**Kick-off: adjustable speed traction drive with motor**

Builders of conveyors, mixers and dosing pumps ask us for a drive whose speed they can change while the machine runs. We will make a mechanical traction drive with its own motor, 800 a year.

**Motor.** 0.37 kW, 1,750 rpm, three-phase, exchangeable on a NEMA 56C face: 114.3 mm pilot, four 3/8-16 bolts on 149.2 mm, shaft 15.875 mm across and 52.3 mm long with a 4.76 mm key.

**Output**
- Shaft 15.875 mm with a 4.76 mm keyway, at least 40 mm of it free.
- Stepless from standstill to at least 700 rpm.
- 3 N m at top speed, 15 N m continuously at 160 rpm, 25 N m for short spells below 90 rpm.
- 350 N of belt pull at the middle of the free shaft.
- Rotary play of 3.5 degrees at most.
- Bearings good for 5,000 hours at 15 N m.

**Control**
- Set from remote "faster" and "slower" buttons on 115 V, over the whole range within 15 seconds.
- The setting stays when power fails, and a button held too long does no harm.
- The setting can be read at the drive. The customer's controller gets the true output speed, with at least 15 pulses a turn.

**Fitting in.** Four M8 bolts on 151 x 113 mm; shaft axis 100 mm above the frame. At most 580 mm long, 220 mm wide and 340 mm high without cables, and 40 kg. It is lifted by hoist from one point.

**Surroundings.** Indoors, 0 to 40 °C, dusty. No oil may leak.

**Our shop.** We are a machine shop that builds drives. The volume carries no permanent moulds or hard press tools, and one fitter assembles each drive.

---

**What the memo means in forces**

The motor gives 370 W / 183 rad/s = 2.0 N m. The hard case is low speed, where the same power becomes a large torque. I size the rolling contacts and the thrust path for 25 N m, and bearing life for 15 N m. Standstill with the motor running is the other demand that shapes the drive.

**Reaching standstill without a clutch**

Tilting rollers between two hollow discs change speed well but never reach zero without an added gear train. I choose five cones rolling inside a ring that cannot turn. An input disc spins them at their necks, and a second disc on their flat undersides takes the output.

Call r, o and i the cone's rolling radius divided by the mating track's radius, at the ring, output disc and input disc. Output over input is (r - o)/(r + i). Here o is 0.388 and i is 0.279. Sliding the ring 12.7 mm moves its contact on the cone from 9.8 to 21.4 mm radius, so r goes from 0.178 to 0.389. The output goes from 805 rpm, against the motor's direction, through standstill to 2 rpm with it. The output could also be taken from the cones' carrier, but the carrier runs at 683 to 1,020 rpm and never stops.

**Pressing the rolling faces together**

A fixed spring would have to press for 25 N m all the time. I use ball ramps instead, so that pressure follows load. Three 9.5 mm balls run on a 22 mm radius between 15 degree ramps and give 1/(0.022 x tan 15°) = 170 N of thrust per N m, either way round.

The cones lean 66 degrees, so this thrust wedges them outward. The output disc's contacts feel 170/cos 66° = 417 N per N m, against 1/0.0515 = 19.4 N of drag. That needs a traction coefficient of 0.047, which traction fluid can carry. At a 45 degree lean and the same track radius it would need 0.08.

A disc spring keeps the faces together at no load, with about 470 N. Left alone, it could flatten by another 0.85 mm and let the output twist 8 degrees each way. A spigot on the spring's seat therefore stops the cam after 0.1 mm, which is 1 degree each way.

**Carrying the thrust and joining the motor**

At 25 N m the thrust is 4,250 N. A 51204 thrust bearing takes it behind the input disc, and two 6203 bearings take it on the output shaft. The spacer between their outer rings is ground to the length of the shaft's collar, so that both share it. The loop closes through the bearing cover with its four M6 bolts, the two housings with eight each, and the case.

A coupling to the motor would use some 50 of the 60 mm of spare length and add an alignment job. The motor's shaft plugs into a hollow input shaft instead, which runs in two 6005 bearings.

**Moving the ring and keeping it there**

The ring moves with a forked holder that slides on two 8 mm guides. A 5 mm dowel through the fork lies in a slot of the ring and holds it against (25 + 2)/0.063 = 430 N.

A pinion of 6.8 mm radius moves the holder's rack, and its spindle carries the dial, which turns 107 degrees. A 34-tooth wheel and single-start worm drive the spindle. The worm's 4.1 degree lead locks by friction, so the setting needs neither brake nor power. A pinion straight on the gear motor would need a brake.

The 50 rpm gear motor makes the 10.1 worm turns in 12 seconds. Two stop screws end the stroke. A ball clutch between motor and worm then slips at an estimated 0.6 N m, below the motor's 0.9.

**Where the control sits**

On the side of the case, the 72.5 mm control cover would reach 158 mm from the axis. With the 83 mm motor flange opposite, the drive would be 241 mm wide, over the limit. It goes on top, with the lifting eye above it. The speed pickup enters a slanted boss and reads 20 notches in the rim of the output cam. It is a Hall-effect pickup, fed by the customer's controller. A magnetic one needs no supply, but its signal fades toward standstill, and the controller would take a slowly turning shaft for a standing one.

**Making 800 a year**

- **Castings.** Case, base, covers and housings are sand-cast iron, which needs only patterns and cores. They need draft, rounded corners and raised pads, which keep the milled areas small. The output bearings' bore is turned in one holding with its housing's spigot, and the input bearings' bore with the motor's pilot.
- **Rolling pieces.** Cones, ring and both discs are 100Cr6, turned, hardened to about 61 HRC and ground. The output cam is case-hardened 16MnCr5.
- **Shafts.** C45, turned and ground, with hardened seal tracks on the input and output shafts.
- **Control gears.** The wheel is hobbed phosphor bronze. The spindle with its pinion is case-hardened 16MnCr5.
- **Gaskets.** Oil-proof fibre card, cut with steel-rule dies.

Both motors, bearings, seals, the disc spring, balls, keys, pickup, sight glass, magnetic drain plug, breather and eye are bought.

**One fitter, one order**

1. Screw the base to the case from below. Put in ring, holder and guides.
2. Build the output shaft, spring and cams into their housing and bolt it on. Fit the bearing cover over its shims.
3. Stand the open end up, and lower in carrier, cones and input disc. Bolt on the input housing.
4. Check the output's play and change shims if needed.
5. Lower the finished control cover over two dowels, which place the pinion on the rack. Add clutch, gear motor and pickup.
6. Plug in the main motor, tighten its set screw through a side hole, fill with oil, and set both stop screws with the drive running.

**Against the memo**

- **Speed:** met, 805 rpm at the top. The low stop is trimmed from 2 rpm to standstill. Creep under load is to be tested.
- **Torque:** to be tested. At an assumed efficiency of 0.8, top speed gives 296 W / 84 rad/s = 3.5 N m. I estimate 17 N m at 160 rpm and 30 at 90.
- **Bearing life:** met by calculation for the thrust bearing: (22/2.55)³ million turns at 1,750 rpm is 6,100 hours at 15 N m. The output bearings are estimated above 6,500, if neither takes more than two thirds of the thrust. That isn't shown yet: the length tolerance of spacer and collar must be worked out, and how they share it is to be tested.
- **Belt pull:** met for the shaft: 350 x 0.0515 = 18 N m at the outer bearing is 37 N/mm² in 17 mm, low for C45. That bearing sees 350 x 81/29.5 = 960 N, which its life estimate includes.
- **Play:** the cams give 1.9 degrees in all. With elastic give I estimate up to 2.9; to be tested. 0.05 mm of shim shifts it by 1 degree, so the shims need steps no coarser than that.
- **Setting:** met on time, 12 of 15 seconds, with a 115 V gear motor. Self-locking under vibration and the clutch's slip torque are to be tested. That a held button does no harm isn't shown until the teeth's load at slip is worked out.
- **Dial and pulses:** both met. The dial has 11 marks. The pickup gives 20 pulses a turn for the 15 asked, and its signal is as strong at low speed as at high. At 2 rpm a pulse comes every 60/(2 x 20) = 1.5 seconds, so the controller must wait longer than that before it reports standstill.
- **Interfaces:** motor face (pilot 114.3, bolts on 149.2 mm), anchor holes (151 x 113 mm) and axis height (100 mm) met. The output shaft stands out 48 mm, about 45 of them at the full 15.875 mm; met.
- **Size:** met, 519 x 195 x 301 mm of 580 x 220 x 340.
- **Mass:** estimated at 34 kg, to be weighed.
- **Lifting:** the single eye is rated for 150 kg; how level the drive hangs is to be tested.
- **Temperature:** running at full load in 40 °C and starting at 0 °C are to be tested.
- **Dust:** not met yet; the output and worm seals are type A and must become type AS, with a dust lip.
- **Leaks:** lip seals, gaskets, O-rings and thread sealant close the joints; to be tested.

Weak spots still open:

- At a steady 25 N m the thrust bearing lasts only about 1,300 hours, hence "short spells"; the buyer must say how long.
- Below 90 rpm the motor can exceed 30 N m without tripping its relay, so the driven machine must limit the torque. The buyer has yet to confirm that it does; if not, the output needs a torque limiter.
- The ring's slot is a notch that the cones roll past up to 85 times a second. Its fatigue margin is only an estimate, to be worked out before release.
- The pickup's 6 mm cable leaves in a bow of about 9 mm radius, which is tight; the first clip must move to widen it.

design.py (build123d, millimetres) builds the pieces and their assembly, and ends with product, the parts list, where each made piece names the folder of its shop programs. Its other words: bodies: what moves as one, the first standing still; joins: how the copies of a body hold; joints: a tree, each at 0 in the pose drawn; stops: copies that meet at the end of a range; couples: gears, screws, belts and cables; cables: drawn only; order: each copy with the way it comes from, and how far; show: about six seconds of the product at work; stands: false if it is held, hung or bolted down; mounted: what a wall, door or bench holds; planet: wheels on a carrier; yearly: how many are made in a year; spec: the ratings, loads, sizes and flows of such a product. Part 1 of 3:

FILE: design.py
"""Ring-and-cone traction drive, 0.37 kW, 0 to 800 rpm, with flange motor and electric speed control."""
from math import acos, atan, cos, degrees, pi, radians, sin, sqrt, tan

from build123d import *


# Pieces on the main axis are drawn along z, with their x upward; a station is measured from the middle of the case.
AXIS_HEIGHT, PLAY, TIGHT = 100, 0.04, 0.01  # running fits, and journals in bearings and dowels in their holes
GASKET_SHEET, SQUEEZE = 0.5, 0.04  # gaskets are drawn as cut; the screws squeeze each side by this, 16% in all
GASKET = GASKET_SHEET - 2 * SQUEEZE
PITCH = {2.5: 0.45, 4: 0.7, 5: 0.8, 6: 1, 8: 1.25, 10: 1.5}
BLEND = 3  # inside corners of the castings
LEAD_IN = 0.6  # chamfers for seals and O-rings
WASHERS = {4: (4.1, 7, 1.2), 6: (6.1, 9.9, 1.6), 8: (8.1, 12.7, 2), 10: (10.2, 16, 2.5)}  # spring washers, pressed flat

# Base
BASE_X, BASE_L, BASE_W, BASE_T, BASE_SEAT, BASE_PAD = 9.5, 178, 140, 15, 12.5, 16
ANCHOR_L, ANCHOR_W, ANCHOR_D, CORNER = 151, 113, 9, 28
CHANNEL_W, CHANNEL_H = 74, 4  # relief between the soles
FOOT_X, FOOT_Y, FOOT_BOLT_SEAT = 44, 37, 8  # screws from below

# Case
CASE_END, CASE_R, ROOM_R, REGISTER_R, MOUTH_R, END_WALL = 59, 80, 69, 66, 64, 14
BOLT_R, BOLT_ANGLES = 73, [22.5 + 45 * k for k in range(8)]
DECK, DECK_L, DECK_W, DECK_R = 85, 111, 104, 6
DECK_SCREW_X, DECK_SCREW_Y = 46, 44
HATCH_L, HATCH_W, HATCH_R = 82, 70, 6
DOWEL_D, DOWEL_L, DOWEL_DEPTH, DOWEL_X = 6, 20, 12, 26  # two dowels place the control cover, and so the pinion on the rack
STOP_D, STOP_L, STOP_TIP, STOP_X, STOP_FACE, STOP_BOSS = 8, 40, 2, 35.5, 62, 18  # stop bolts for nil and top speed, on the far side
FOOT_Z, SOLE_W = BASE_PAD - AXIS_HEIGHT, 92
RIB_H, RIB_W, RIB_Z, RIB_END = 2.5, 5.5, (40, 26, 11), -33  # the lowest rib ends short of the nameplate's pad
PLATE_Y, PLATE_Z, PLATE_TILT = -79.5, 24, 22  # the nameplate's pad stands just proud of the ribs
PLATE_L, PLATE_EDGE, PLATE_W, PLATE_T, PLATE_SCREW_X = 63, 44, 40, 0.8, 27
GAUGE_Y, GAUGE_Z, GAUGE_D, GAUGE_DEPTH, GAUGE_BOSS = -79, -29.5, 27, 8, 40
DRAIN_Y, DRAIN_Z, DRAIN_BOSS, DRAIN_BORE = -68, -68, 25, 10
DRAIN_D, DRAIN_PITCH = 13.157, 1.337  # pipe thread R 1/4, drawn without its taper
SENSOR_X, SENSOR_ANGLE, SENSOR_SEAT, SENSOR_SPOT, SENSOR_D = -37, 45, 88, 35, 20
PORT_D, PORT_DEPTH, SENSOR_NECK = 21, 2.2, 18.6  # for an O-ring 18 x 1.5 under the lock nut
JOINT = CASE_END + GASKET
FLANGE_FACE, SPIGOT_END, SPIGOT_R = JOINT + 8, JOINT - 4, REGISTER_R - 0.05

# Traction stage; z is measured from the cones' tips
APEX, CONES, CONE_ANGLE = 17, 5, 66  # at this lean the cams' thrust wedges so that the cam disc needs a traction coefficient of 0.047
CONE_R, CONE_RIM, NECK_R, NECK_FILLET, STEM_R = 23, 2.5, 9.5, 3.65, 5
STEM_PLAY = 0.08  # the stem keeps its cone from skewing by more than a third of a degree
CONE_H = CONE_R / tan(radians(CONE_ANGLE))
UNDERSIDE, SHOULDER, STEM_END = CONE_H + CONE_RIM, 17.5, 34
RING_R, RING_OUT, RING_W, RING_CROWN, CROWN_ANGLE = 55, 65, 16, 30, 8
FAST_R, RIM_R, STROKE = 9.8, 20, 12.7  # where the ring at top speed and the cam disc run on a cone
NOSE_FILLET, NECK_ANGLE = 3.5, 46  # where the three forces on a cone meet in one point at top speed
BEAD_CROWN, BEAD_ANGLE, BEAD_W = 16, 8, 5.2  # 1.4 GPa at 10 N m
NIP = 0.04  # the preloaded discs are drawn this far into the cones
RING_X = APEX - FAST_R / sin(radians(CONE_ANGLE))
CAM_BALLS, BALL_D, BALL_CIRCLE, RAMP_D, RAMP_ANGLE, RAMP_L, CAM_GAP = 3, 9.5, 22, 10, 15, 11, 4.2
CAM_DISC_BACK, CAM_R, CAM_L, CAM_RIM, NOTCHES, NOTCH_D, CAGE_T = -38, 40, 17, 14, 20, 6, 3
CAM_FACE = APEX + CAM_DISC_BACK - CAM_GAP
DISC_SPRING_D, DISC_SPRING_BORE, DISC_SPRING_T = 35.5, 18.3, 0.9
DISC_SPRING_FREE, DISC_SPRING_H = 2.05, 1.75  # drawn free; pressed, it preloads the train with 470 N; over 2.8 N m the cams press harder
CAM_TRAVEL = 0.1  # the output cam gives this far and meets the spring seat's spigot, which takes the thrust past the spring
DISC_BACK, DISC_HUB_Z, DISC_HUB_R = 19, 13, 22

# Output side
HUB_END, HUB_R = -94.5, 39
SHIM, SHIM_RANGE = 0.5, 0.5  # shims of 0.1 to 1 are tried until the output has 2 to 3 degrees of backlash in all, at the low stop; the middle one is drawn
COVER_FACE, COVER_NOSE, COVER_BOLT_R, COVER_ANGLES = -102.5, -110, 32.5, (0, 90, 180, 270)
OUT_BORE, OUT_JOURNAL, OUT_WIDTH, BEARING_A, BEARING_B = 40, 17, 12, -88.5, -59  # bearings 6203
SPACER_L, SPACER_BORE = BEARING_B - BEARING_A - OUT_WIDTH, 34  # ground as long as the shaft's collar, so that both bearings share the cams' thrust
OUT_SEAL, SEAL_W = 30, 7
SHAFT_END, SHAFT_STEP, SHAFT_D, NOSE_D = -158, -111, 15.875, 16  # 5/8 inch extension with a 3/16 inch keyway
INCH_KEY, INCH_KEY_FLOOR = 4.76, 5.2
SEAT_Z = BEARING_B + OUT_WIDTH
SEAT_L = CAM_FACE - CAM_L - DISC_SPRING_H - SEAT_Z
CAM_KEY, CAM_KEY_L, CAM_KEY_Z, CAM_KEY_FLOOR = 5, 16, CAM_FACE - CAM_L / 2, 5
CLIP_GAP, CLIP_SLOT = 1, 1.1  # a circlip keeps cams, balls and cam disc on the shaft's nose, and is free in use

# Input side: NEMA 56C face with a pilot of 114.3, four 3/8-16 bolts on 149.2 and a 5/8 inch shaft
MOTOR_FACE, MOTOR_FLANGE_T, MOTOR_FLANGE_R, NECK_OUT = 121.5, 9, 83, 46
PILOT_D, PILOT_DEPTH, MOTOR_BOLT_R, MOTOR_ANGLES = 114.3, 4.5, 74.6, (45, 135, 225, 315)
MOTOR_BOLT_D, MOTOR_BOLT_PITCH = 9.525, 1.5875
MOTOR_SHAFT_L, MOTOR_KEY_L, MOTOR_KEYSEAT = 52.3, 35, 36  # its key is 1-3/8 inch long, from the shaft's end
MOTOR_R, MOTOR_L, COWL_R, COWL_END, TERMINALS = 71, 198, 78, 239, (0, -79, 161)
GLAND_AT = (-48, -89, TERMINALS[2])  # under the terminal box
THRUST_Z, THRUST_H, THRUST_D = APEX + DISC_BACK, 14, 40  # thrust bearing 51204
IN_BORE, IN_JOURNAL, IN_WIDTH, BEARING_F, BEARING_E = 47, 25, 12, 65, 99  # bearings 6005
IN_SEAL, IN_SEAL_Z, IN_NOSE_D, COLLAR_R, SET_SCREW_Z, SOCKET_FLOOR = 40, 55, 20, 15.5, 88, 66
DISC_KEY, DISC_KEY_L, DISC_KEY_Z, DISC_KEY_FLOOR = 6, 14, APEX + 11, 6.5
DISC_KEY_TOP, CAM_KEY_TOP, SOCKET_KEY_TOP = DISC_KEY_FLOOR + DISC_KEY + 0.3, CAM_KEY_FLOOR + CAM_KEY + 0.3, INCH_KEY_FLOOR + INCH_KEY + 0.2

# Speed control; heights in the cover are measured from its underside
COVER_Z = AXIS_HEIGHT + DECK + GASKET
RIM_H, BODY_H, BOSS_H, TOWER_H, BACK_FACE = 15, 47.5, 49, 72.5, 62
BODY_FRONT, BODY_SIDE, BODY_FAR, COVER_FAR, DIAL_BOSS_R = -40, -35, 44, 54.5, 33
TOWER_FOOT, TOWER_FRONT, TOWER_SIDE = 29, 37, -7
EYE_AT, BREATHER_AT, BREATHER_SEAT = (46, -1), (40, -24.5), BOSS_H
LEDGE_Z, THRUST_PAD_Z, CEILING_Z = 12.5, 38.5, 40.5
BRIDGE_L, BRIDGE_W, BRIDGE_T, BRIDGE_CORNER = 64, 24, 6, 5
BRIDGE_SCREWS, BRIDGE_PINS = ([(x, y) for x in (-27, 27)] for y in (4, -5))
WORM_MODULE, WORM_D, WHEEL_TEETH, WHEEL_W, WORM_L = 1, 14, 34, 8, 22
WORM_Y, WORM_Z = (WORM_D + WHEEL_TEETH * WORM_MODULE) / 2, 31.5
WORM_LEAD, LEAD_ANGLE, BACKLASH = pi * WORM_MODULE, degrees(atan(WORM_MODULE / WORM_D)), 0.1
WORM_BORE, WORM_FRONT, WORM_REAR, STUB_END, STUB_STEP = 26, -45, 26, -72, -57
GEAR_HEAD, GEAR_HEAD_Z, GEAR_HEAD_L, GEAR_SCREW = 60, WORM_Z + 10, 48, 24.75  # 60 mm frame, screws on 70
GEAR_SHAFT_D, GEAR_SHAFT_L, GEAR_BOSS_D, GEAR_BOSS_L = 8, 32, 24, 3  # its boss centres it in the worm's bore
# Slip clutch, one closed unit on the gear head's shaft; it slips at about 0.6 N m and so guards the teeth at the stops
CLUTCH_D, CUP_START, CUP_FLOOR, CUP_END, CLUTCH_FACE, CLUTCH_BACK, CLUTCH_SCREW_X = 23, 32, 38.7, 43.7, 44, 58.5, 51
DETENTS, DETENT_R, DETENT_BALL, DETENT_SEAT, SLEEVE_D = 4, 7.9, 4, 3.4, 10
SPRING_D, SPRING_WIRE, SPRING_COILS, SPRING_L, SPRING_FREE = 3.9, 0.6, 9, 9.5, 12.5  # 12 N on each ball
TONGUE_D, TONGUE_W, TONGUE_END, TONGUE_PLAY = 16.8, 14, 36, 0.3  # the worm's end, which the cup drives
RACK_MODULE, PINION_TEETH, PINION_Z, PINION_W = 0.8, 17, -6, 12
PINION_R = RACK_MODULE * PINION_TEETH / 2
SPINDLE_D, SPINDLE_TOP, SPINDLE_PIN_Z, SPINDLE_SEAL_Z, WHEEL_JOURNAL = 10, BOSS_H + 0.5, 20, 44, 16
GUIDE_D, GUIDE_Y, GUIDE_Z = 8, 15, 72
HOLDER_L, HOLDER_W, HOLDER_TOP, HOLDER_BEVEL, CHEEK_R = 60, 66, 79, 7, 57
RING_PIN_D, RING_PIN_L, RING_PIN_Z = 5, 30, 63  # a solid dowel through both cheeks takes the ring's torque along its whole width
RACK_L, RACK_W, RACK_T, RACK_SCREW_X, RACK_PIN_X, RACK_SCREW_Y, PIN_D = 40, 22, 10, 7, 16, -23.5, 4
DIAL_TURN = degrees(STROKE / PINION_R)
DIAL_R, DIAL_RIM, DIAL_H, DIAL_TOP_R, DIAL_Z = 26.5, 1.5, 9, 7, SPINDLE_TOP
INDEX_R, INDEX_D, INDEX_ANGLE, NOTCH_R, TICKS = 25.5, 3, 168, 23.5, 11
LID_SCREW_AT = (54, 0, 42)  # on the pilot motor's terminal box
PILOT_FACE, PILOT_GLAND_AT = BACK_FACE + GASKET, (95, 18, 37)  # behind the terminal box
CABLE_D, CABLE_Y, CABLE_CLIP_X, CABLE_CLIP_W, CABLE_CLIP_CURL = 6, -57.5, (-3, 34.5), 10, 180
STRIP_T, CLIP_FOOT_L, CLIP_FOOT_W, CLIP_FOOT_Y, CLIP_PLAY = 0.4, 16, 3, -47.5, 0.4  # each clip's T-shaped foot is let into the deck, flush under the gasket

UP = (Align.CENTER, Align.CENTER, Align.MIN)


def polar(radius, angle, z=0):
    return (radius * cos(radians(angle)), radius * sin(radians(angle)), z)


def round_axis(radius, angle, x):
    """A point of the case, at an angle from the top toward the front."""
    return (x, -radius * sin(radians(angle)), radius * cos(radians(angle)))


def on_cone(radius, depth):
    """(r, z) about the main axis of a point on a cone: radius counts outward from its axis, depth from its tip."""
    s, c = sin(radians(CONE_ANGLE)), cos(radians(CONE_ANGLE))
    return (RING_R - depth * s + radius * c, -depth * c - radius * s)


def outline(points):
    """A flat face; a third number rounds that corner."""
    with BuildSketch() as sketch:
        with BuildLine():
            Polyline(*[p[:2] for p in points], close=True)
        make_face()
        for x, y, radius in (p for p in points if len(p) == 3):
            fillet(sketch.vertices().sort_by_distance((x, y, 0))[0], radius)
    face = sketch.face()
    return face if face.normal_at().Z > 0 else -face


def turn(profile, mode=Mode.ADD):
    revolve(Plane.XZ * outline(profile), Axis.Z, mode=mode)


def rod(diameter, at, along, length, mode=Mode.ADD):
    add(Solid.make_cylinder(diameter / 2, length, Plane(at, z_dir=along)), mode=mode)


def lead_in(diameter, at, along, size=LEAD_IN):
    """The chamfer at a bore's mouth."""
    add(Solid.make_cone(diameter / 2 + size, diameter / 2, size, Plane(at, z_dir=along)), mode=Mode.SUBTRACT)


def holes(places, along, d, depth, **how):
    """Rows of a hole table; how: pitch for a tapped hole, ream for a reamed one."""
    return [dict(at=at, along=along, d=d, depth=depth, **how) for at in places]


def tapped(places, along, d, depth):
    return holes(places, along, d, depth, pitch=PITCH[d])


def drill(table):
    for hole in table:
        rod(hole["d"], hole["at"], hole["along"], hole["depth"], Mode.SUBTRACT)
        if "pitch" in hole:
            rod(hole["d"] - hole["pitch"], hole["at"], hole["along"], hole["depth"] + 2 * hole["pitch"], Mode.SUBTRACT)


def keyseat(width, length, floor, z, angle=0):
    plane = Plane(polar(floor, angle, z), x_dir=(0, 0, 1), z_dir=polar(1, angle))
    with BuildSketch() as slot:
        SlotOverall(length, width)
    extrude(plane * slot.face(), width, mode=Mode.SUBTRACT)


def keyway(width, top, start, end):
    with Locations((top / 2, 0, start)):
        Box(top, width, end - start, align=UP, mode=Mode.SUBTRACT)


def gear_outline(module, teeth):
    """Involute teeth of 20 degrees, the first on +x."""
    pitch = module * teeth / 2
    base, root, tip = pitch * cos(radians(20)), pitch - 1.25 * module, pitch + module
    involute = lambda r: tan(acos(min(base / r, 1))) - acos(min(base / r, 1))
    half = lambda r: degrees((pi * module - BACKLASH) / 4 / pitch + involute(pitch) - involute(r))
    start, edges = max(base, root), []
    for middle in (360 * k / teeth for k in range(teeth)):
        for side in (-1, 1):
            edges.append(Edge.make_three_point_arc(*[polar(r, middle + side * half(r)) for r in (start, (start + tip) / 2, tip)]))
            edges.append(Edge.make_line(*[polar(r, middle + side * half(r)) for r in (root, start)]))
        edges.append(Edge.make_line(polar(tip, middle - half(tip)), polar(tip, middle + half(tip))))
        edges.append(Edge.make_line(polar(root, middle + half(root)), polar(root, middle + 360 / teeth - half(root))))
    return Face(Wire(edges))


# ---------------------------------------------------------------- castings

ANCHORS = [(BASE_X + i * ANCHOR_L / 2, j * ANCHOR_W / 2) for i in (-1, 1) for j in (-1, 1)]
FEET = [(i * FOOT_X, j * FOOT_Y) for i in (-1, 1) for j in (-1, 1)]
BASE_HOLES = holes([(x, y, BASE_SEAT) for x, y in ANCHORS], (0, 0, -1), ANCHOR_D, BASE_SEAT) + holes([(x, y, BASE_PAD) for x, y in FEET], (0, 0, -1), 9, BASE_PAD)
FOOT_SPOT, PAD_D = 20, 20


def base_body():
    with BuildPart() as base:
        with BuildSketch(Plane.XY.offset(CHANNEL_H)) as parting:
            with Locations((BASE_X, 0)):
                RectangleRounded(BASE_L, BASE_W, 12)
                with GridLocations(BASE_L + 15, 0, 2, 1):
                    RectangleRounded(20, CHANNEL_W + 4, 5, mode=Mode.SUBTRACT)
        extrude(amount=BASE_T - CHANNEL_H, taper=2)
        extrude(Plane.XY.offset(CHANNEL_H) * -parting.sketch_local.face(), CHANNEL_H, taper=2)
        with Locations(*[(x + 10 * (1 if x > 0 else -1), y + 10 * y / abs(y), BASE_SEAT) for x, y in ANCHORS]) as corners:
            seats = [place * Face.make_rect(CORNER + 20, CORNER + 20) for place in corners.locations]
        extrude([seat.fillet_2d(8, seat.vertices()) for seat in seats], BASE_T, taper=-25, mode=Mode.SUBTRACT)
        fillet([e for e in base.edges() if e.bounding_box().min.Z > BASE_SEAT - 0.1 and e.center().Z > BASE_T - 0.1], 1.5)
        channel = outline([(-CHANNEL_W / 2 - 3, 0), (CHANNEL_W / 2 + 3, 0), (CHANNEL_W / 2, CHANNEL_H, 3), (-CHANNEL_W / 2, CHANNEL_H, 3)])
        extrude(Plane.YZ * channel, BASE_L, both=True, mode=Mode.SUBTRACT)
        with Locations(*[(x, y, BASE_T) for x, y in FEET]):
            Cone(PAD_D / 2 + 0.5, PAD_D / 2, BASE_PAD - BASE_T, align=UP)
    return base.part


def make_base():
    with BuildPart() as base:
        add(base_body())
        drill(BASE_HOLES + holes([(x, y, 0) for x, y in FEET], (0, 0, 1), FOOT_SPOT, FOOT_BOLT_SEAT))
    return base.part


DECK_SCREWS = [(i * DECK_SCREW_X, j * DECK_SCREW_Y) for i in (-1, 1) for j in (-1, 1)]
DOWELS = [(side * DOWEL_X, side * DECK_SCREW_Y) for side in (-1, 1)]
STOP_SEATS = [(end * STOP_X, STOP_FACE, GUIDE_Z) for end in (-1, 1)]
PLATE_PLANE = Plane((0, PLATE_Y, PLATE_Z), x_dir=(1, 0, 0), z_dir=round_axis(1, 90 - PLATE_TILT, 0))
SENSOR_PLANE = Plane(round_axis(SENSOR_SEAT, SENSOR_ANGLE, SENSOR_X), x_dir=(1, 0, 0), z_dir=round_axis(1, SENSOR_ANGLE, 0))
CASE_HOLES = [
    *[h for end in (-1, 1) for h in tapped([round_axis(BOLT_R, a, end * CASE_END) for a in BOLT_ANGLES], (-end, 0, 0), 6, 12)],
    *tapped([(x, y, DECK) for x, y in DECK_SCREWS], (0, 0, -1), 6, 13),
    *holes([(x, y, DECK) for x, y in DOWELS], (0, 0, -1), DOWEL_D, DOWEL_DEPTH + 1, ream=True),
    *tapped(STOP_SEATS, (0, -1, 0), STOP_D, 30),
    *tapped([(x, y, FOOT_Z) for x, y in FEET], (0, 0, 1), 8, 14.5),
    *[h for end in (-1, 1) for h in holes([(end * CASE_END, y, GUIDE_Z) for y in (-GUIDE_Y, GUIDE_Y)], (-end, 0, 0), GUIDE_D, 25, ream=True)],
    *tapped([tuple(PLATE_PLANE.from_local_coords((x, 0, 0))) for x in (-PLATE_SCREW_X, PLATE_SCREW_X)], tuple(-PLATE_PLANE.z_dir), 2.5, 6.5),
    *holes([(0, GAUGE_Y, GAUGE_Z)], (0, 1, 0), 18, 24),
    *holes([(0, DRAIN_Y, DRAIN_Z)], (0, 1, 0), DRAIN_D, 12, pitch=DRAIN_PITCH),
    *holes([(0, DRAIN_Y, DRAIN_Z)], (0, 1, 0), DRAIN_BORE, -DRAIN_Y),
    *holes([tuple(SENSOR_PLANE.origin)], tuple(-SENSOR_PLANE.z_dir), SENSOR_D, 25, pitch=1)]


def hexagon(grow=0):
    tip, edge, half = PLATE_L / 2 + grow, PLATE_EDGE / 2 + grow / 2, PLATE_W / 2 + grow
    return [(tip, 0), (edge, half), (-edge, half), (-tip, 0), (-edge, -half), (edge, -half)]


def deck_plan(width, radius):
    """The ends lean 1.2 degrees from the parting in the middle."""
    end = DECK_L / 2 - width / 2 * tan(radians(1.2))
    return outline([(DECK_L / 2, 0), (end, width / 2, radius), (-end, width / 2, radius), (-DECK_L / 2, 0), (-end, -width / 2, radius), (end, -width / 2, radius)])


def side_boss(y, z, width, taper):
    """A U-shaped boss that hangs from the case's waist."""
    face = outline([(-width / 2, -6), (-width / 2, z - width / 2, width / 2 - 0.5), (width / 2, z - width / 2, width / 2 - 0.5), (width / 2, -6)])
    extrude(Plane.XZ.offset(-y) * face, y, taper=-taper)

def case_body():
    with BuildPart() as case:
        loft([Pos(0, 0, -38) * deck_plan(139, 9), Pos(0, 0, FOOT_Z) * deck_plan(SOLE_W, 5)], ruled=True)
        arch = Plane.XZ * outline([(-FOOT_X + 13, FOOT_Z + 5), (-FOOT_X + 8, FOOT_Z - 2), (FOOT_X - 8, FOOT_Z - 2), (FOOT_X - 13, FOOT_Z + 5)])
        extrude(arch, 60, both=True, taper=-1.5, mode=Mode.SUBTRACT)
        Cylinder(CASE_R, 2 * CASE_END, rotation=(0, 90, 0))
        loft([Pos(0, 0, 32) * deck_plan(145, 9), Pos(0, 0, DECK) * deck_plan(DECK_W, DECK_R)], ruled=True)
        side_boss(DRAIN_Y, DRAIN_Z, DRAIN_BOSS, 1.5)
        fillet(case.edges(Select.NEW), 2)
        side_boss(GAUGE_Y, GAUGE_Z, GAUGE_BOSS, 4)
        with Locations(SENSOR_PLANE.offset(-16)):
            Cone(SENSOR_SPOT / 2 + 2.5, SENSOR_SPOT / 2, 16, align=UP)
        fillet(case.edges(Select.NEW), 2.5)
        with Locations(*[Plane(at, z_dir=(0, -1, 0)) for at in STOP_SEATS]):
            Cone(STOP_BOSS / 2, STOP_BOSS / 2 + 1, 12, align=UP)
        with BuildPart(mode=Mode.ADD):
            for z, width, height in [*[(z, RIB_W, RIB_H) for z in RIB_Z], (-5, 2, 0.8)]:
                rib = Plane.YZ * outline([(-90, z - width / 2 + 0.4), (0, z - width / 2 - 3), (90, z - width / 2 + 0.4), (90, z + width / 2 - 0.4), (0, z + width / 2 + 3), (-90, z + width / 2 - 0.4)])
                extrude((rib & Plane.YZ * Face(Wire.make_circle(CASE_R + height))).faces(), CASE_END, both=True)
            gap = outline([(x, RIB_Z[2] + z) for x, z in ((RIB_END + 1, -RIB_W), (0, -RIB_W), (0, RIB_W), (RIB_END + 1, RIB_W))])
            extrude(Plane.XZ.offset(CASE_R - 6) * gap, 10, taper=-10, mode=Mode.SUBTRACT)
        extrude(PLATE_PLANE * outline([(*p, 3) for p in hexagon(1.5)]), -12, taper=-25)
    return case.part


def case_room():
    """The cored hollow."""
    end = CASE_END - END_WALL
    with BuildPart() as room:
        revolve(outline([(-CASE_END, 0), (-CASE_END, MOUTH_R), (-end, MOUTH_R), (-end + 6, ROOM_R, 4), (end - 6, ROOM_R, 4), (end, MOUTH_R), (CASE_END, MOUTH_R), (CASE_END, 0)]), Axis.X)
        with BuildSketch():
            RectangleRounded(HATCH_L, HATCH_W, HATCH_R)
        extrude(amount=DECK)
    return room.part


def make_case():
    with BuildPart() as case:
        add(case_body())
        add(case_room(), mode=Mode.SUBTRACT)
        rod(2 * REGISTER_R, (-CASE_END, 0, 0), (1, 0, 0), 2 * CASE_END, Mode.SUBTRACT)
        rod(SENSOR_SPOT, SENSOR_PLANE.origin, SENSOR_PLANE.z_dir, 15, Mode.SUBTRACT)
        rod(PORT_D, SENSOR_PLANE.origin, -SENSOR_PLANE.z_dir, PORT_DEPTH, Mode.SUBTRACT)
        rod(GAUGE_D, (0, GAUGE_Y - 2, GAUGE_Z), (0, 1, 0), GAUGE_DEPTH + 2, Mode.SUBTRACT)
        lead_in(GAUGE_D, (0, GAUGE_Y, GAUGE_Z), (0, 1, 0))
        with BuildSketch(Plane.XY.offset(DECK)):
            with Locations(*[(x, CLIP_FOOT_Y) for x in CABLE_CLIP_X]):
                SlotOverall(CLIP_FOOT_L, CLIP_FOOT_W)
                Rectangle(CABLE_CLIP_W + CLIP_PLAY, 6, align=(Align.CENTER, Align.MAX))
        extrude(amount=-STRIP_T, mode=Mode.SUBTRACT)
        drill(CASE_HOLES)
        with Locations(Plane((0, 0, DRAIN_Z), z_dir=(0, 1, 0))):  # the drain drill's point
            Cone(DRAIN_BORE / 2, 0, 0.3 * DRAIN_BORE, align=UP, mode=Mode.SUBTRACT)
    return case.part


OUTPUT_HOUSING = [
    (OUT_BORE / 2 + LEAD_IN, HUB_END), (HUB_R, HUB_END), (HUB_R + 0.6, -82, 5), (60, -FLANGE_FACE, 6), (CASE_R, -FLANGE_FACE, 1), (CASE_R, -JOINT),
    (SPIGOT_R, -JOINT), (SPIGOT_R, -SPIGOT_END - 0.8), (SPIGOT_R - 0.8, -SPIGOT_END), (59, -SPIGOT_END), (58, -60, 4), (36, -75.5, 4), (28.5, -75.5, 3),
    (27, SEAT_Z + 5), (OUT_BORE / 2, SEAT_Z + 5), (OUT_BORE / 2, HUB_END + 1)]
OUT_GROOVE = (21.25, SEAT_Z + SHIM_RANGE, SEAT_Z + SHIM_RANGE + 1.85)  # for a circlip 40 x 1.75
OUTPUT_HOUSING_HOLES = [
    *holes([polar(BOLT_R, a, -FLANGE_FACE) for a in BOLT_ANGLES], (0, 0, 1), 6.6, 8),
    *tapped([polar(BOLT_R, a, -FLANGE_FACE) for a in (135, 315)], (0, 0, 1), 6, 10),  # for jacking screws
    *tapped([polar(COVER_BOLT_R, a, HUB_END) for a in COVER_ANGLES], (0, 0, 1), 6, 12.5)]


def sump_rib():
    """The rib under the hub."""
    with BuildPart() as rib:
        with BuildSketch(Plane.XY.offset(-FLANGE_FACE + 1)):
            with Locations((-45, 0)):
                RectangleRounded(18, 16, 2.5)
        extrude(amount=-15, taper=3)
        split(bisect_by=Plane((-60, 0, -63), z_dir=(-2, 0, -3)))
    return rib.part


def make_output_housing():
    with BuildPart() as housing:
        turn(OUTPUT_HOUSING)
        add(sump_rib())
        groove(*OUT_GROOVE, OUT_BORE / 2 - 1)
        drill(OUTPUT_HOUSING_HOLES)
    return housing.part


COVER_JOINT, COVER_SPIGOT, COVER_RING_Z = HUB_END - SHIM, (OUT_BORE - PLAY) / 2, -91.8
BEARING_COVER = [
    (OUT_SEAL / 2 + 0.4, COVER_NOSE), (21.5, COVER_NOSE, 1.5), (25, COVER_FACE, 1), (HUB_R, COVER_FACE, 1), (HUB_R, COVER_JOINT),
    (COVER_SPIGOT, COVER_JOINT), (COVER_SPIGOT, BEARING_A - 0.5), (COVER_SPIGOT - 0.5, BEARING_A), (16.5, BEARING_A), (16.5, -98), (12, -98), (12, COVER_NOSE + 8),
    (OUT_SEAL / 2, COVER_NOSE + 8), (OUT_SEAL / 2, COVER_NOSE + 1)]
COVER_GROOVE = (18.4, COVER_RING_Z - 1.35, COVER_RING_Z + 1.35)  # for an O-ring 36 x 2
BEARING_COVER_HOLES = holes([polar(COVER_BOLT_R, a, COVER_FACE) for a in COVER_ANGLES], (0, 0, 1), 6.6, 8)


def groove(floor, start, end, top):
    turn([(floor, start), (top, start), (top, end), (floor, end)], Mode.SUBTRACT)


def make_bearing_cover():
    with BuildPart() as cover:
        turn(BEARING_COVER)
        groove(*COVER_GROOVE, OUT_BORE / 2)
        drill(BEARING_COVER_HOLES)
    return cover.part


FLANGE_BACK, THRUST_SEAT, LAND_R = MOTOR_FACE - MOTOR_FLANGE_T, THRUST_Z + THRUST_H, 64
INPUT_HOUSING = [
    (THRUST_D / 2 + 0.01, THRUST_SEAT - 4.5), (27, THRUST_SEAT - 4.5), (27, SPIGOT_END, 2), (SPIGOT_R - 0.8, SPIGOT_END), (SPIGOT_R, SPIGOT_END + 0.8), (SPIGOT_R, JOINT),
    (CASE_R, JOINT), (CASE_R, FLANGE_FACE), (LAND_R, FLANGE_FACE), (LAND_R, FLANGE_FACE + 2), (NECK_OUT, FLANGE_FACE + 3, 10), (NECK_OUT, FLANGE_BACK - 5, 16),
    (LAND_R, FLANGE_BACK - 2), (LAND_R, FLANGE_BACK), (MOTOR_FLANGE_R, FLANGE_BACK), (MOTOR_FLANGE_R, MOTOR_FACE),
    (PILOT_D / 2 + 0.02, MOTOR_FACE), (PILOT_D / 2 + 0.02, MOTOR_FACE - PILOT_DEPTH), (IN_BORE / 2, MOTOR_FACE - PILOT_DEPTH), (IN_BORE / 2, BEARING_F),
    (IN_SEAL / 2 + LEAD_IN, BEARING_F), (IN_SEAL / 2, BEARING_F - 2), (IN_SEAL / 2, IN_SEAL_Z), (14.5, IN_SEAL_Z), (14.5, THRUST_SEAT), (THRUST_D / 2 + 0.01, THRUST_SEAT)]
IN_GROOVE = (24.75, BEARING_E + IN_WIDTH, BEARING_E + IN_WIDTH + 1.85)  # for a circlip 47 x 1.75
INPUT_HOUSING_HOLES = [
    *holes([polar(BOLT_R, a, JOINT) for a in BOLT_ANGLES], (0, 0, 1), 6.6, 8),
    *holes([polar(MOTOR_BOLT_R, a, MOTOR_FACE) for a in MOTOR_ANGLES], (0, 0, -1), 10.5, MOTOR_FLANGE_T),
    *tapped([polar(MOTOR_BOLT_R, a, MOTOR_FACE) for a in (160, 340)], (0, 0, -1), 8, 11.5),  # for jacking screws
    *holes([(0, -NECK_OUT, SET_SCREW_Z)], (0, 1, 0), 10, 26)]  # reaches the set screw


def make_input_housing():
    with BuildPart() as housing:
        turn(INPUT_HOUSING)
        groove(*IN_GROOVE, IN_BORE / 2 - 1)
        drill(INPUT_HOUSING_HOLES)
    return housing.part


DECK_SCREW_TOPS = [RIM_H, BODY_H, RIM_H, TOWER_H]
GEAR_SCREWS = [(WORM_Y + j * GEAR_SCREW, GEAR_HEAD_Z + k * GEAR_SCREW) for j in (-1, 1) for k in (-1, 1)]
COVER_FRONT, SINK, SINK_D = -DECK_L / 2, 6.3, 11
WORM_FLOOR_X = WORM_REAR + 5
WORM_GROOVE = (13.6, WORM_FRONT - 1.3, WORM_FRONT)  # for a circlip 26 x 1.2
LEDGE_POCKET, WHEEL_POCKET = (-35, 42, -30, 35), (-21, 21, -22, 33)  # the breather's hole opens into the first
DOWEL_HOLES = holes([(x, y, 0) for x, y in DOWELS], (0, 0, 1), DOWEL_D + PLAY, 9)
BRIDGE_PIN_HOLES = holes([(x, y, LEDGE_Z) for x, y in BRIDGE_PINS], (0, 0, 1), PIN_D, 11)
CONTROL_COVER_HOLES = [
    *[h for (x, y), top in zip(DECK_SCREWS, DECK_SCREW_TOPS) for h in holes([(x, y, top)], (0, 0, -1), 6.6, top)],
    *tapped([(x, y, LEDGE_Z) for x, y in BRIDGE_SCREWS], (0, 0, 1), 4, 7.5),
    *tapped([(BACK_FACE, y, z) for y, z in GEAR_SCREWS], (-1, 0, 0), 4, 7.8),
    *tapped([(*EYE_AT, TOWER_H)], (0, 0, -1), 10, 18),
    *tapped([(*BREATHER_AT, BREATHER_SEAT)], (0, 0, -1), 10, 14.5),
    *holes([(*BREATHER_AT, BREATHER_SEAT)], (0, 0, -1), 8, BREATHER_SEAT),
    *holes([polar(INDEX_R, INDEX_ANGLE, BOSS_H)], (0, 0, -1), INDEX_D, 8.5)]


def block(plan, height, edge):
    """An upright block with draft and a rounded top edge."""
    with BuildPart() as part:
        extrude(outline(plan), height, taper=1.5)
        fillet(part.edges().group_by(Axis.Z)[-1], edge)
    return part.part


def pocket(x0, x1, y0, y1, depth):
    return block([(x0, y0, 6), (x1, y0, 6), (x1, y1, 6), (x0, y1, 6)], depth, 1)


def control_cover_body():
    """The blocks run on past the front, the back and the far side, and are trimmed there."""
    end, side, far = DECK_L / 2, DECK_W / 2, 75
    tower = lambda front: outline([(front, TOWER_SIDE, 7), (far, TOWER_SIDE, 5), (far, 62, 5), (front, 62, 7)])
    with BuildPart() as cover:
        add(block([(-end - 2, -side, 8), (end, -side, DECK_R), (end, far, DECK_R), (-far, far, DECK_R), (-far, -8, 3), (-end - 2, -8, 3)], RIM_H, 1.5))
        add(block([(BODY_FRONT, BODY_SIDE, 10), (50, BODY_SIDE, 12), (50, BODY_FAR, 5), (-31, BODY_FAR, 8), (-39, 60, 5), (-66, 60, 5), (-66, 4, 5), (BODY_FRONT, 4, 4)], BODY_H, 3.5))
        fillet(cover.edges(Select.NEW), BLEND)
        with BuildPart() as post:
            loft([offset(tower(TOWER_FOOT), 1.5, mode=Mode.PRIVATE).face(), Pos(0, 0, TOWER_H) * tower(TOWER_FRONT)], ruled=True)
            fillet(post.edges().group_by(Axis.Z)[-1], 2)
        fillet(cover.edges(Select.NEW), BLEND)
        for (x, y), radius, height in (((0, 0), DIAL_BOSS_R, BOSS_H), (EYE_AT, 10.5, TOWER_H), (BREATHER_AT, 10.5, BREATHER_SEAT)):
            with Locations((x, y, RIM_H)):
                Cone(radius + (height - RIM_H) * tan(radians(1.2)), radius, height - RIM_H, align=UP)
        extrude(outline([(COVER_FRONT - 2.6, -side - 5), (BACK_FACE + 3.2, -side - 5), (BACK_FACE + 3.2, COVER_FAR, 5), (COVER_FRONT - 2.6, COVER_FAR, 4)]), TOWER_H, taper=1.2, mode=Mode.INTERSECT)
    return cover.part


def make_control_cover():
    with BuildPart() as cover:
        add(control_cover_body())
        split(bisect_by=Plane.YZ.offset(BACK_FACE), keep=Keep.BOTTOM)
        split(bisect_by=Plane.YZ.offset(COVER_FRONT))
        add([pocket(*LEDGE_POCKET, LEDGE_Z - 1.5), pocket(*WHEEL_POCKET, CEILING_Z)], mode=Mode.SUBTRACT)
        with BuildSketch():
            RectangleRounded(BRIDGE_L + 2, BRIDGE_W + 2, BRIDGE_CORNER + 1)
        extrude(amount=LEDGE_Z, mode=Mode.SUBTRACT)
        with Locations((0, 0, THRUST_PAD_Z)):
            Cone(10, 11, CEILING_Z - THRUST_PAD_Z, align=UP)
        lead_in(SPINDLE_D, (0, 0, THRUST_PAD_Z), (0, 0, 1))
        rod(SPINDLE_D, (0, 0, 0), (0, 0, 1), BOSS_H, Mode.SUBTRACT)
        rod(2 * DIAL_BOSS_R + 1, (0, 0, BOSS_H), (0, 0, 1), TOWER_H, Mode.SUBTRACT)
        for diameter, start, end in ((WORM_BORE, -DECK_L, WORM_FLOOR_X), (GEAR_BOSS_D, 0, BACK_FACE), (2 * WORM_GROOVE[0], *WORM_GROOVE[1:])):
            rod(diameter, (start, WORM_Y, WORM_Z), (1, 0, 0), end - start, Mode.SUBTRACT)
        lead_in(WORM_BORE, (COVER_FRONT, WORM_Y, WORM_Z), (1, 0, 0))
        for (x, y), top in zip(DECK_SCREWS, DECK_SCREW_TOPS):
            rod(SINK_D, (x, y, top - SINK), (0, 0, 1), SINK + BLEND, Mode.SUBTRACT)
        drill(CONTROL_COVER_HOLES + DOWEL_HOLES + BRIDGE_PIN_HOLES)
    return cover.part


# ---------------------------------------------------------------- traction stage

CONE = [(0, -5 / tan(radians(CONE_ANGLE))), (5, -5 / tan(radians(CONE_ANGLE))), (CONE_R, -CONE_H), (CONE_R, -UNDERSIDE), (NECK_R, -UNDERSIDE, NECK_FILLET), (NECK_R, -SHOULDER),
        (STEM_R - STEM_PLAY / 2, -SHOULDER, 0.6), (STEM_R - STEM_PLAY / 2, -STEM_END + 0.6), (STEM_R - 0.7, -STEM_END), (0, -STEM_END)]
NECK_TRACK = (NECK_R + NECK_FILLET * (1 - cos(radians(NECK_ANGLE))), UNDERSIDE + NECK_FILLET * (1 - sin(radians(NECK_ANGLE))))
INPUT_TRACK, OUTPUT_TRACK = on_cone(-NECK_TRACK[0], NECK_TRACK[1]), on_cone(RIM_R, UNDERSIDE)
AT_RING, AT_OUTPUT, AT_INPUT = FAST_R / RING_R, RIM_R / OUTPUT_TRACK[0], NECK_TRACK[0] / INPUT_TRACK[0]
SPIN_RATIO = 1 / (AT_RING + AT_INPUT)
ORBIT_RATIO, OUTPUT_RATIO = AT_RING * SPIN_RATIO, (AT_RING - AT_OUTPUT) * SPIN_RATIO  # -0.46: 805 rpm from 1750, and nil at the other stop

NOSE_R = INPUT_TRACK[0] - (NOSE_FILLET - NIP) * cos(radians(CONE_ANGLE - NECK_ANGLE))
NOSE_Z = INPUT_TRACK[1] + (NOSE_FILLET - NIP) * sin(radians(CONE_ANGLE - NECK_ANGLE))
DISC_FRONT, DISC_SLOPE = NOSE_Z - NOSE_FILLET, 36
DISC_TIP = NOSE_R + NOSE_FILLET / tan(radians(90 - DISC_SLOPE) / 2)
INPUT_DISC = [(IN_NOSE_D / 2, DISC_FRONT), (DISC_TIP, DISC_FRONT, NOSE_FILLET), (DISC_TIP - (DISC_HUB_Z - DISC_FRONT) * tan(radians(DISC_SLOPE)), DISC_HUB_Z),
              (DISC_HUB_R, DISC_HUB_Z, 1), (DISC_HUB_R, DISC_BACK), (IN_NOSE_D / 2 + 1, DISC_BACK), (IN_NOSE_D / 2, DISC_BACK - 1)]

RETAINER_SEAT, RETAINER_FLOAT, RETAINER_BORE, DISH = SHOULDER + 0.5, 0.4, NOSE_D + 0.05, -25
RETAINER_FRONT, RETAINER_BACK, RECESS_R, RECESS_Z = on_cone(-9, RETAINER_SEAT), on_cone(8, 34), 12, DISH + 3
RETAINER = [(RECESS_R, DISH + RETAINER_FLOAT), (16, DISH + RETAINER_FLOAT), (17, RETAINER_BACK[1]), RETAINER_BACK, on_cone(8, RETAINER_SEAT), RETAINER_FRONT,
            (RETAINER_FRONT[0] - 0.3, DISC_FRONT - RETAINER_FLOAT), (RETAINER_BORE / 2, DISC_FRONT - RETAINER_FLOAT),
            (RETAINER_BORE / 2, RECESS_Z + 1), (RETAINER_BORE / 2 + 1, RECESS_Z), (RECESS_R, RECESS_Z)]
CONE_ANGLES = [360 * k / CONES for k in range(CONES)]
RETAINER_HOLES = [h for a in CONE_ANGLES for h in holes([polar(on_cone(0, RETAINER_SEAT)[0], a, on_cone(0, RETAINER_SEAT)[1])],
                                                        polar(-sin(radians(CONE_ANGLE)), a, -cos(radians(CONE_ANGLE))), 2 * STEM_R, STEM_END - RETAINER_SEAT + 1.5, ream=True)]

BEAD_NORMAL = 90 - CONE_ANGLE
BEAD_PEAK = Vector(OUTPUT_TRACK) + polar(NIP + BEAD_CROWN * (1 / cos(radians(BEAD_ANGLE)) - 1), BEAD_NORMAL)
(BEAD_OUT, BEAD_FOOT, _), (BEAD_IN, BEAD_TOP, _) = (BEAD_PEAK + polar(BEAD_W / 2, BEAD_NORMAL + side * (90 + BEAD_ANGLE)) for side in (-1, 1))

CAM_DISC = [(NOSE_D / 2, CAM_DISC_BACK), (BEAD_OUT - 1, CAM_DISC_BACK), (BEAD_OUT, CAM_DISC_BACK + 1), (BEAD_OUT, BEAD_FOOT), (BEAD_PEAK.X, BEAD_PEAK.Y, BEAD_CROWN), (BEAD_IN, BEAD_TOP),
            (45, BEAD_TOP), (39, DISH, 3), (NOSE_D / 2, DISH)]
CAM_HUB_R = DISC_SPRING_D / 2 + 0.75
OUTPUT_CAM = [(NOSE_D / 2, -CAM_L), (CAM_HUB_R, -CAM_L), (CAM_HUB_R, -CAM_RIM, 1), (CAM_R - 0.5, -CAM_RIM), (CAM_R, -CAM_RIM + 0.5), (CAM_R, -0.5), (CAM_R - 0.5, 0), (NOSE_D / 2, 0)]
BALL_ANGLES = [60 + 360 * k / CAM_BALLS for k in range(CAM_BALLS)]
RAMP_CENTRE = (CAM_GAP + RAMP_D - BALL_D) / 2

CROWN_TIP = RING_R - RING_CROWN * (1 / cos(radians(CROWN_ANGLE)) - 1)
CROWN_EDGE = CROWN_TIP + RING_W / 2 * tan(radians(CROWN_ANGLE))
CONTROL_RING = [(CROWN_EDGE, -RING_W / 2), (RING_OUT - 0.5, -RING_W / 2), (RING_OUT, -RING_W / 2 + 0.5), (RING_OUT, RING_W / 2 - 0.5), (RING_OUT - 0.5, RING_W / 2),
                (CROWN_EDGE, RING_W / 2), (CROWN_TIP, 0, RING_CROWN)]
RING_SLOT_W, RING_SLOT_FLOOR = RING_PIN_D + 0.15, RING_PIN_Z - RING_PIN_D / 2 - 0.4  # the ring floats on the cones


def turned(profile):
    with BuildPart() as part:
        turn(profile)
    return part.part


def make_cone():
    return turned(CONE)


def make_input_disc():
    with BuildPart() as disc:
        turn(INPUT_DISC)
        keyway(DISC_KEY, DISC_KEY_TOP, DISC_FRONT, DISC_BACK)
    return disc.part


def make_cone_retainer():
    with BuildPart() as retainer:
        turn(RETAINER)
        drill(RETAINER_HOLES)
    return retainer.part


def ramps(face, out):
    """A ball track for each ball, rising both ways from its seat; out is the way that the face looks."""
    for angle in BALL_ANGLES:
        seat = polar(BALL_CIRCLE, angle, face + out * RAMP_CENTRE)
        for way in (-90, 90):
            rod(RAMP_D, seat, polar(cos(radians(RAMP_ANGLE)), angle + way, out * sin(radians(RAMP_ANGLE))), RAMP_L, Mode.SUBTRACT)
        with Locations(seat):
            Sphere(RAMP_D / 2 + 0.002, mode=Mode.SUBTRACT)


def make_cam_disc():
    with BuildPart() as disc:
        turn(CAM_DISC)
        ramps(CAM_DISC_BACK, -1)
    return disc.part


def make_output_cam():
    with BuildPart() as cam:
        turn(OUTPUT_CAM)
        ramps(0, 1)
        keyway(CAM_KEY, CAM_KEY_TOP, -CAM_L, 0)
        with PolarLocations(CAM_R, NOTCHES):  # counted by the sensor
            Cylinder(NOTCH_D / 2, 2 * CAM_L, mode=Mode.SUBTRACT)
    return cam.part


CAGE_D, CAGE_BORE = 62, NOSE_D + 0.6
CAGE_HOLES = holes([polar(BALL_CIRCLE, a, CAGE_T) for a in BALL_ANGLES], (0, 0, -1), BALL_D + 0.25, CAGE_T)


def make_cam_cage():
    with BuildPart() as cage:
        with BuildSketch():
            Circle(CAGE_D / 2)
            Circle(CAGE_BORE / 2, mode=Mode.SUBTRACT)
        extrude(amount=CAGE_T)
        drill(CAGE_HOLES)
    return cage.part


def make_control_ring():
    with BuildPart() as ring:
        turn(CONTROL_RING)
        with BuildSketch():  # the holder's pin lies in this slot
            with Locations((RING_OUT, 0)):
                SlotOverall(2 * (RING_OUT - RING_SLOT_FLOOR), RING_SLOT_W)
        extrude(amount=RING_W, both=True, mode=Mode.SUBTRACT)
    return ring.part


SEAT_SPIGOT_R, SEAT_TOP = (DISC_SPRING_BORE - 0.3) / 2, SEAT_L + DISC_SPRING_H - CAM_TRAVEL
SPRING_SEAT = [(NOSE_D / 2 + 0.1, 0), (11.5, 0), (11.5, SEAT_L), (SEAT_SPIGOT_R, SEAT_L), (SEAT_SPIGOT_R, SEAT_TOP), (NOSE_D / 2 + 0.1, SEAT_TOP)]


def make_spring_seat():
    return turned(SPRING_SEAT)


BEARING_SPACER = [(SPACER_BORE / 2, 0), (OUT_BORE / 2 - 0.1, 0), (OUT_BORE / 2 - 0.1, SPACER_L), (SPACER_BORE / 2, SPACER_L)]


def make_bearing_spacer():
    return turned(BEARING_SPACER)


NOSE_R_OUT, NOSE_END, OUT_R, IN_R = (NOSE_D - PLAY) / 2, APEX, (OUT_JOURNAL + TIGHT) / 2, (IN_JOURNAL + TIGHT) / 2
OUTPUT_SHAFT = [
    (0, SHAFT_END), (SHAFT_D / 2 - 0.8, SHAFT_END), (SHAFT_D / 2, SHAFT_END + 0.8), (SHAFT_D / 2, SHAFT_STEP - 1.5), (OUT_R, SHAFT_STEP), (OUT_R, BEARING_A + OUT_WIDTH),
    (11, BEARING_A + OUT_WIDTH), (11, BEARING_B), (OUT_R, BEARING_B), (OUT_R, SEAT_Z - 0.5), (NOSE_R_OUT, SEAT_Z - 0.5), (NOSE_R_OUT, NOSE_END - 0.8), (NOSE_R_OUT - 0.8, NOSE_END), (0, NOSE_END)]
SHAFT_KEY = (INCH_KEY, 36, INCH_KEY_FLOOR, SHAFT_END + 22, 270)
NOSE_GROOVE = (7.6, APEX + DISH + CLIP_GAP, APEX + DISH + CLIP_GAP + CLIP_SLOT)  # for a circlip 16 x 1
CENTRE_DEPTH, STUB_CENTRE_DEPTH = 3.5, 2.5


def centre_hole(z, depth):
    turn([(0, z), (abs(depth) * tan(radians(30)), z), (0, z + depth)], Mode.SUBTRACT)


def make_output_shaft():
    with BuildPart() as shaft:
        turn(OUTPUT_SHAFT)
        groove(*NOSE_GROOVE, NOSE_D)
        keyseat(*SHAFT_KEY)
        keyseat(CAM_KEY, CAM_KEY_L, CAM_KEY_FLOOR, CAM_KEY_Z)
        centre_hole(SHAFT_END, CENTRE_DEPTH)
        centre_hole(NOSE_END, -CENTRE_DEPTH)
    return shaft.part


IN_NOSE, IN_END, IN_NOSE_R, SOCKET_R = APEX + DISC_FRONT + 0.4, BEARING_E + IN_WIDTH + 2, IN_NOSE_D / 2 - 0.01, SHAFT_D / 2 + 0.015
INPUT_SHAFT = [
    (0, IN_NOSE), (IN_NOSE_R - 0.5, IN_NOSE), (IN_NOSE_R, IN_NOSE + 0.5), (IN_NOSE_R, 51), (11, 51), (IN_R, 54.5), (IN_R, BEARING_F + IN_WIDTH),
    (COLLAR_R, BEARING_F + IN_WIDTH), (COLLAR_R, BEARING_E), (IN_R, BEARING_E), (IN_R, IN_END - 0.8), (IN_R - 0.8, IN_END),
    (SOCKET_R, IN_END), (SOCKET_R, SOCKET_FLOOR), (0, SOCKET_FLOOR)]
MOTOR_KEY_TOP, MOTOR_KEY_Z = INCH_KEY_FLOOR + INCH_KEY, MOTOR_FACE - MOTOR_SHAFT_L + MOTOR_KEYSEAT - MOTOR_KEY_L / 2
INPUT_SHAFT_HOLES = tapped([(COLLAR_R, 0, SET_SCREW_Z)], (-1, 0, 0), 5, 10)
KEYWAY_RELIEF = (10.3, 68, 81)  # the slotting tool runs out in this recess, and the key's tip lies free in it


def make_input_shaft():
    with BuildPart() as shaft:
        turn(INPUT_SHAFT)
        keyseat(DISC_KEY, DISC_KEY_L, DISC_KEY_FLOOR, DISC_KEY_Z)
        groove(*KEYWAY_RELIEF, SOCKET_R - 1)
        keyway(INCH_KEY, SOCKET_KEY_TOP, KEYWAY_RELIEF[2], IN_END)
        drill(INPUT_SHAFT_HOLES)
    return shaft.part


# ---------------------------------------------------------------- speed control

GUIDE_R, GUIDE_END = (GUIDE_D - PLAY) / 2, CASE_END - 0.3
GUIDE_SHAFT = [(0, -GUIDE_END), (GUIDE_R - 0.6, -GUIDE_END), (GUIDE_R, -GUIDE_END + 0.6), (GUIDE_R, GUIDE_END - 0.6), (GUIDE_R - 0.6, GUIDE_END), (0, GUIDE_END)]


def make_guide_shaft():
    return turned(GUIDE_SHAFT)


FORK_W, FORK_TOP = RING_W + 0.03, RING_OUT + 1  # the cheeks keep the ring square to the axis
# the stop bolts' cone points meet the holder's bevels at the ends of its stroke
STOP_TIPS = [(HOLDER_L + HOLDER_W + STOP_TIP) / 2 - HOLDER_BEVEL - STOP_X + reach for reach in (STROKE - RING_X, RING_X)]
RACK_SCREWS, RACK_PINS = ([(side * x, RACK_SCREW_Y) for side in (-1, 1)] for x in (RACK_SCREW_X, RACK_PIN_X))
HOLDER_HOLES = [
    *holes([(-HOLDER_L / 2, -GUIDE_Y, GUIDE_Z)], (1, 0, 0), GUIDE_D, HOLDER_L, ream=True),
    *holes([(-HOLDER_L / 2, GUIDE_Y, GUIDE_Z)], (1, 0, 0), GUIDE_D + 0.1, HOLDER_L, ream=True),  # only keeps it from rolling
    *holes([(-HOLDER_L / 2, 0, RING_PIN_Z)], (1, 0, 0), RING_PIN_D - TIGHT, (HOLDER_L + RING_PIN_L) / 2 + 1, ream=True),
    *holes([(x, y, HOLDER_TOP) for x, y in RACK_PINS], (0, 0, -1), PIN_D, 9),
    *tapped([(x, y, HOLDER_TOP) for x, y in RACK_SCREWS], (0, 0, -1), 4, 7.5)]


def make_rack_holder():
    with BuildPart() as holder:
        Box(HOLDER_L, HOLDER_W, HOLDER_TOP, align=UP)
        chamfer(holder.edges().filter_by(Axis.Z).group_by(Axis.Y)[-1], HOLDER_BEVEL)
        Cylinder(CHEEK_R, HOLDER_L, rotation=(0, 90, 0), mode=Mode.SUBTRACT)
        Box(FORK_W, HOLDER_W, FORK_TOP, align=UP, mode=Mode.SUBTRACT)
        drill(HOLDER_HOLES)
    return holder.part


RACK_PITCH, RACK_EDGE = pi * RACK_MODULE, -PINION_R + RACK_MODULE
RACK_GAPS = [-RING_X + k * RACK_PITCH for k in range(-3, 9)]
RACK_HOLES = holes([(x, y, RACK_T) for x, y in RACK_SCREWS], (0, 0, -1), 4.5, RACK_T) + holes([(x, y, RACK_T) for x, y in RACK_PINS], (0, 0, -1), PIN_D, RACK_T)


def make_rack():
    half = lambda y: (RACK_PITCH + BACKLASH) / 4 + (y + PINION_R) * tan(radians(20))
    root = -PINION_R - 1.25 * RACK_MODULE
    with BuildPart() as rack:
        with BuildSketch():
            with Locations((0, RACK_EDGE - RACK_W / 2)):
                Rectangle(RACK_L, RACK_W)
            with Locations(*[(x, 0) for x in RACK_GAPS]):
                add(outline([(-half(root), root), (half(root), root), (half(RACK_EDGE), RACK_EDGE), (-half(RACK_EDGE), RACK_EDGE)]), mode=Mode.SUBTRACT)
        extrude(amount=RACK_T)
        drill(RACK_HOLES)
    return rack.part


WORM_TIP, WORM_ROOT = WORM_D / 2 + WORM_MODULE, WORM_D / 2 - 1.25 * WORM_MODULE
WORM_FLOOR = (WORM_LEAD + BACKLASH) / 2 - 2.5 * WORM_MODULE * tan(radians(20))
WORM_NECK = WORM_ROOT - 0.25
WORM_SHAFT = [
    (0, STUB_END), (3.5, STUB_END), (4, STUB_END + 0.5), (4, STUB_STEP), (4.5, STUB_STEP), (5 + TIGHT / 2, STUB_STEP + 1.2), (5 + TIGHT / 2, WORM_FRONT + 8), (6.5, WORM_FRONT + 8), (6.5, -22), (WORM_NECK, -20),
    (WORM_NECK, -WORM_L / 2 - 2.5), (WORM_TIP, -WORM_L / 2), (WORM_TIP, WORM_L / 2), (WORM_NECK, WORM_L / 2 + 2.5), (WORM_NECK, 19), (9.5, 23), (9.5, WORM_REAR),
    (8.5 + TIGHT / 2, WORM_REAR), (8.5 + TIGHT / 2, WORM_REAR + 5.5), (TONGUE_D / 2, WORM_REAR + 6), (TONGUE_D / 2, TONGUE_END - 0.5), (TONGUE_D / 2 - 0.5, TONGUE_END), (0, TONGUE_END)]
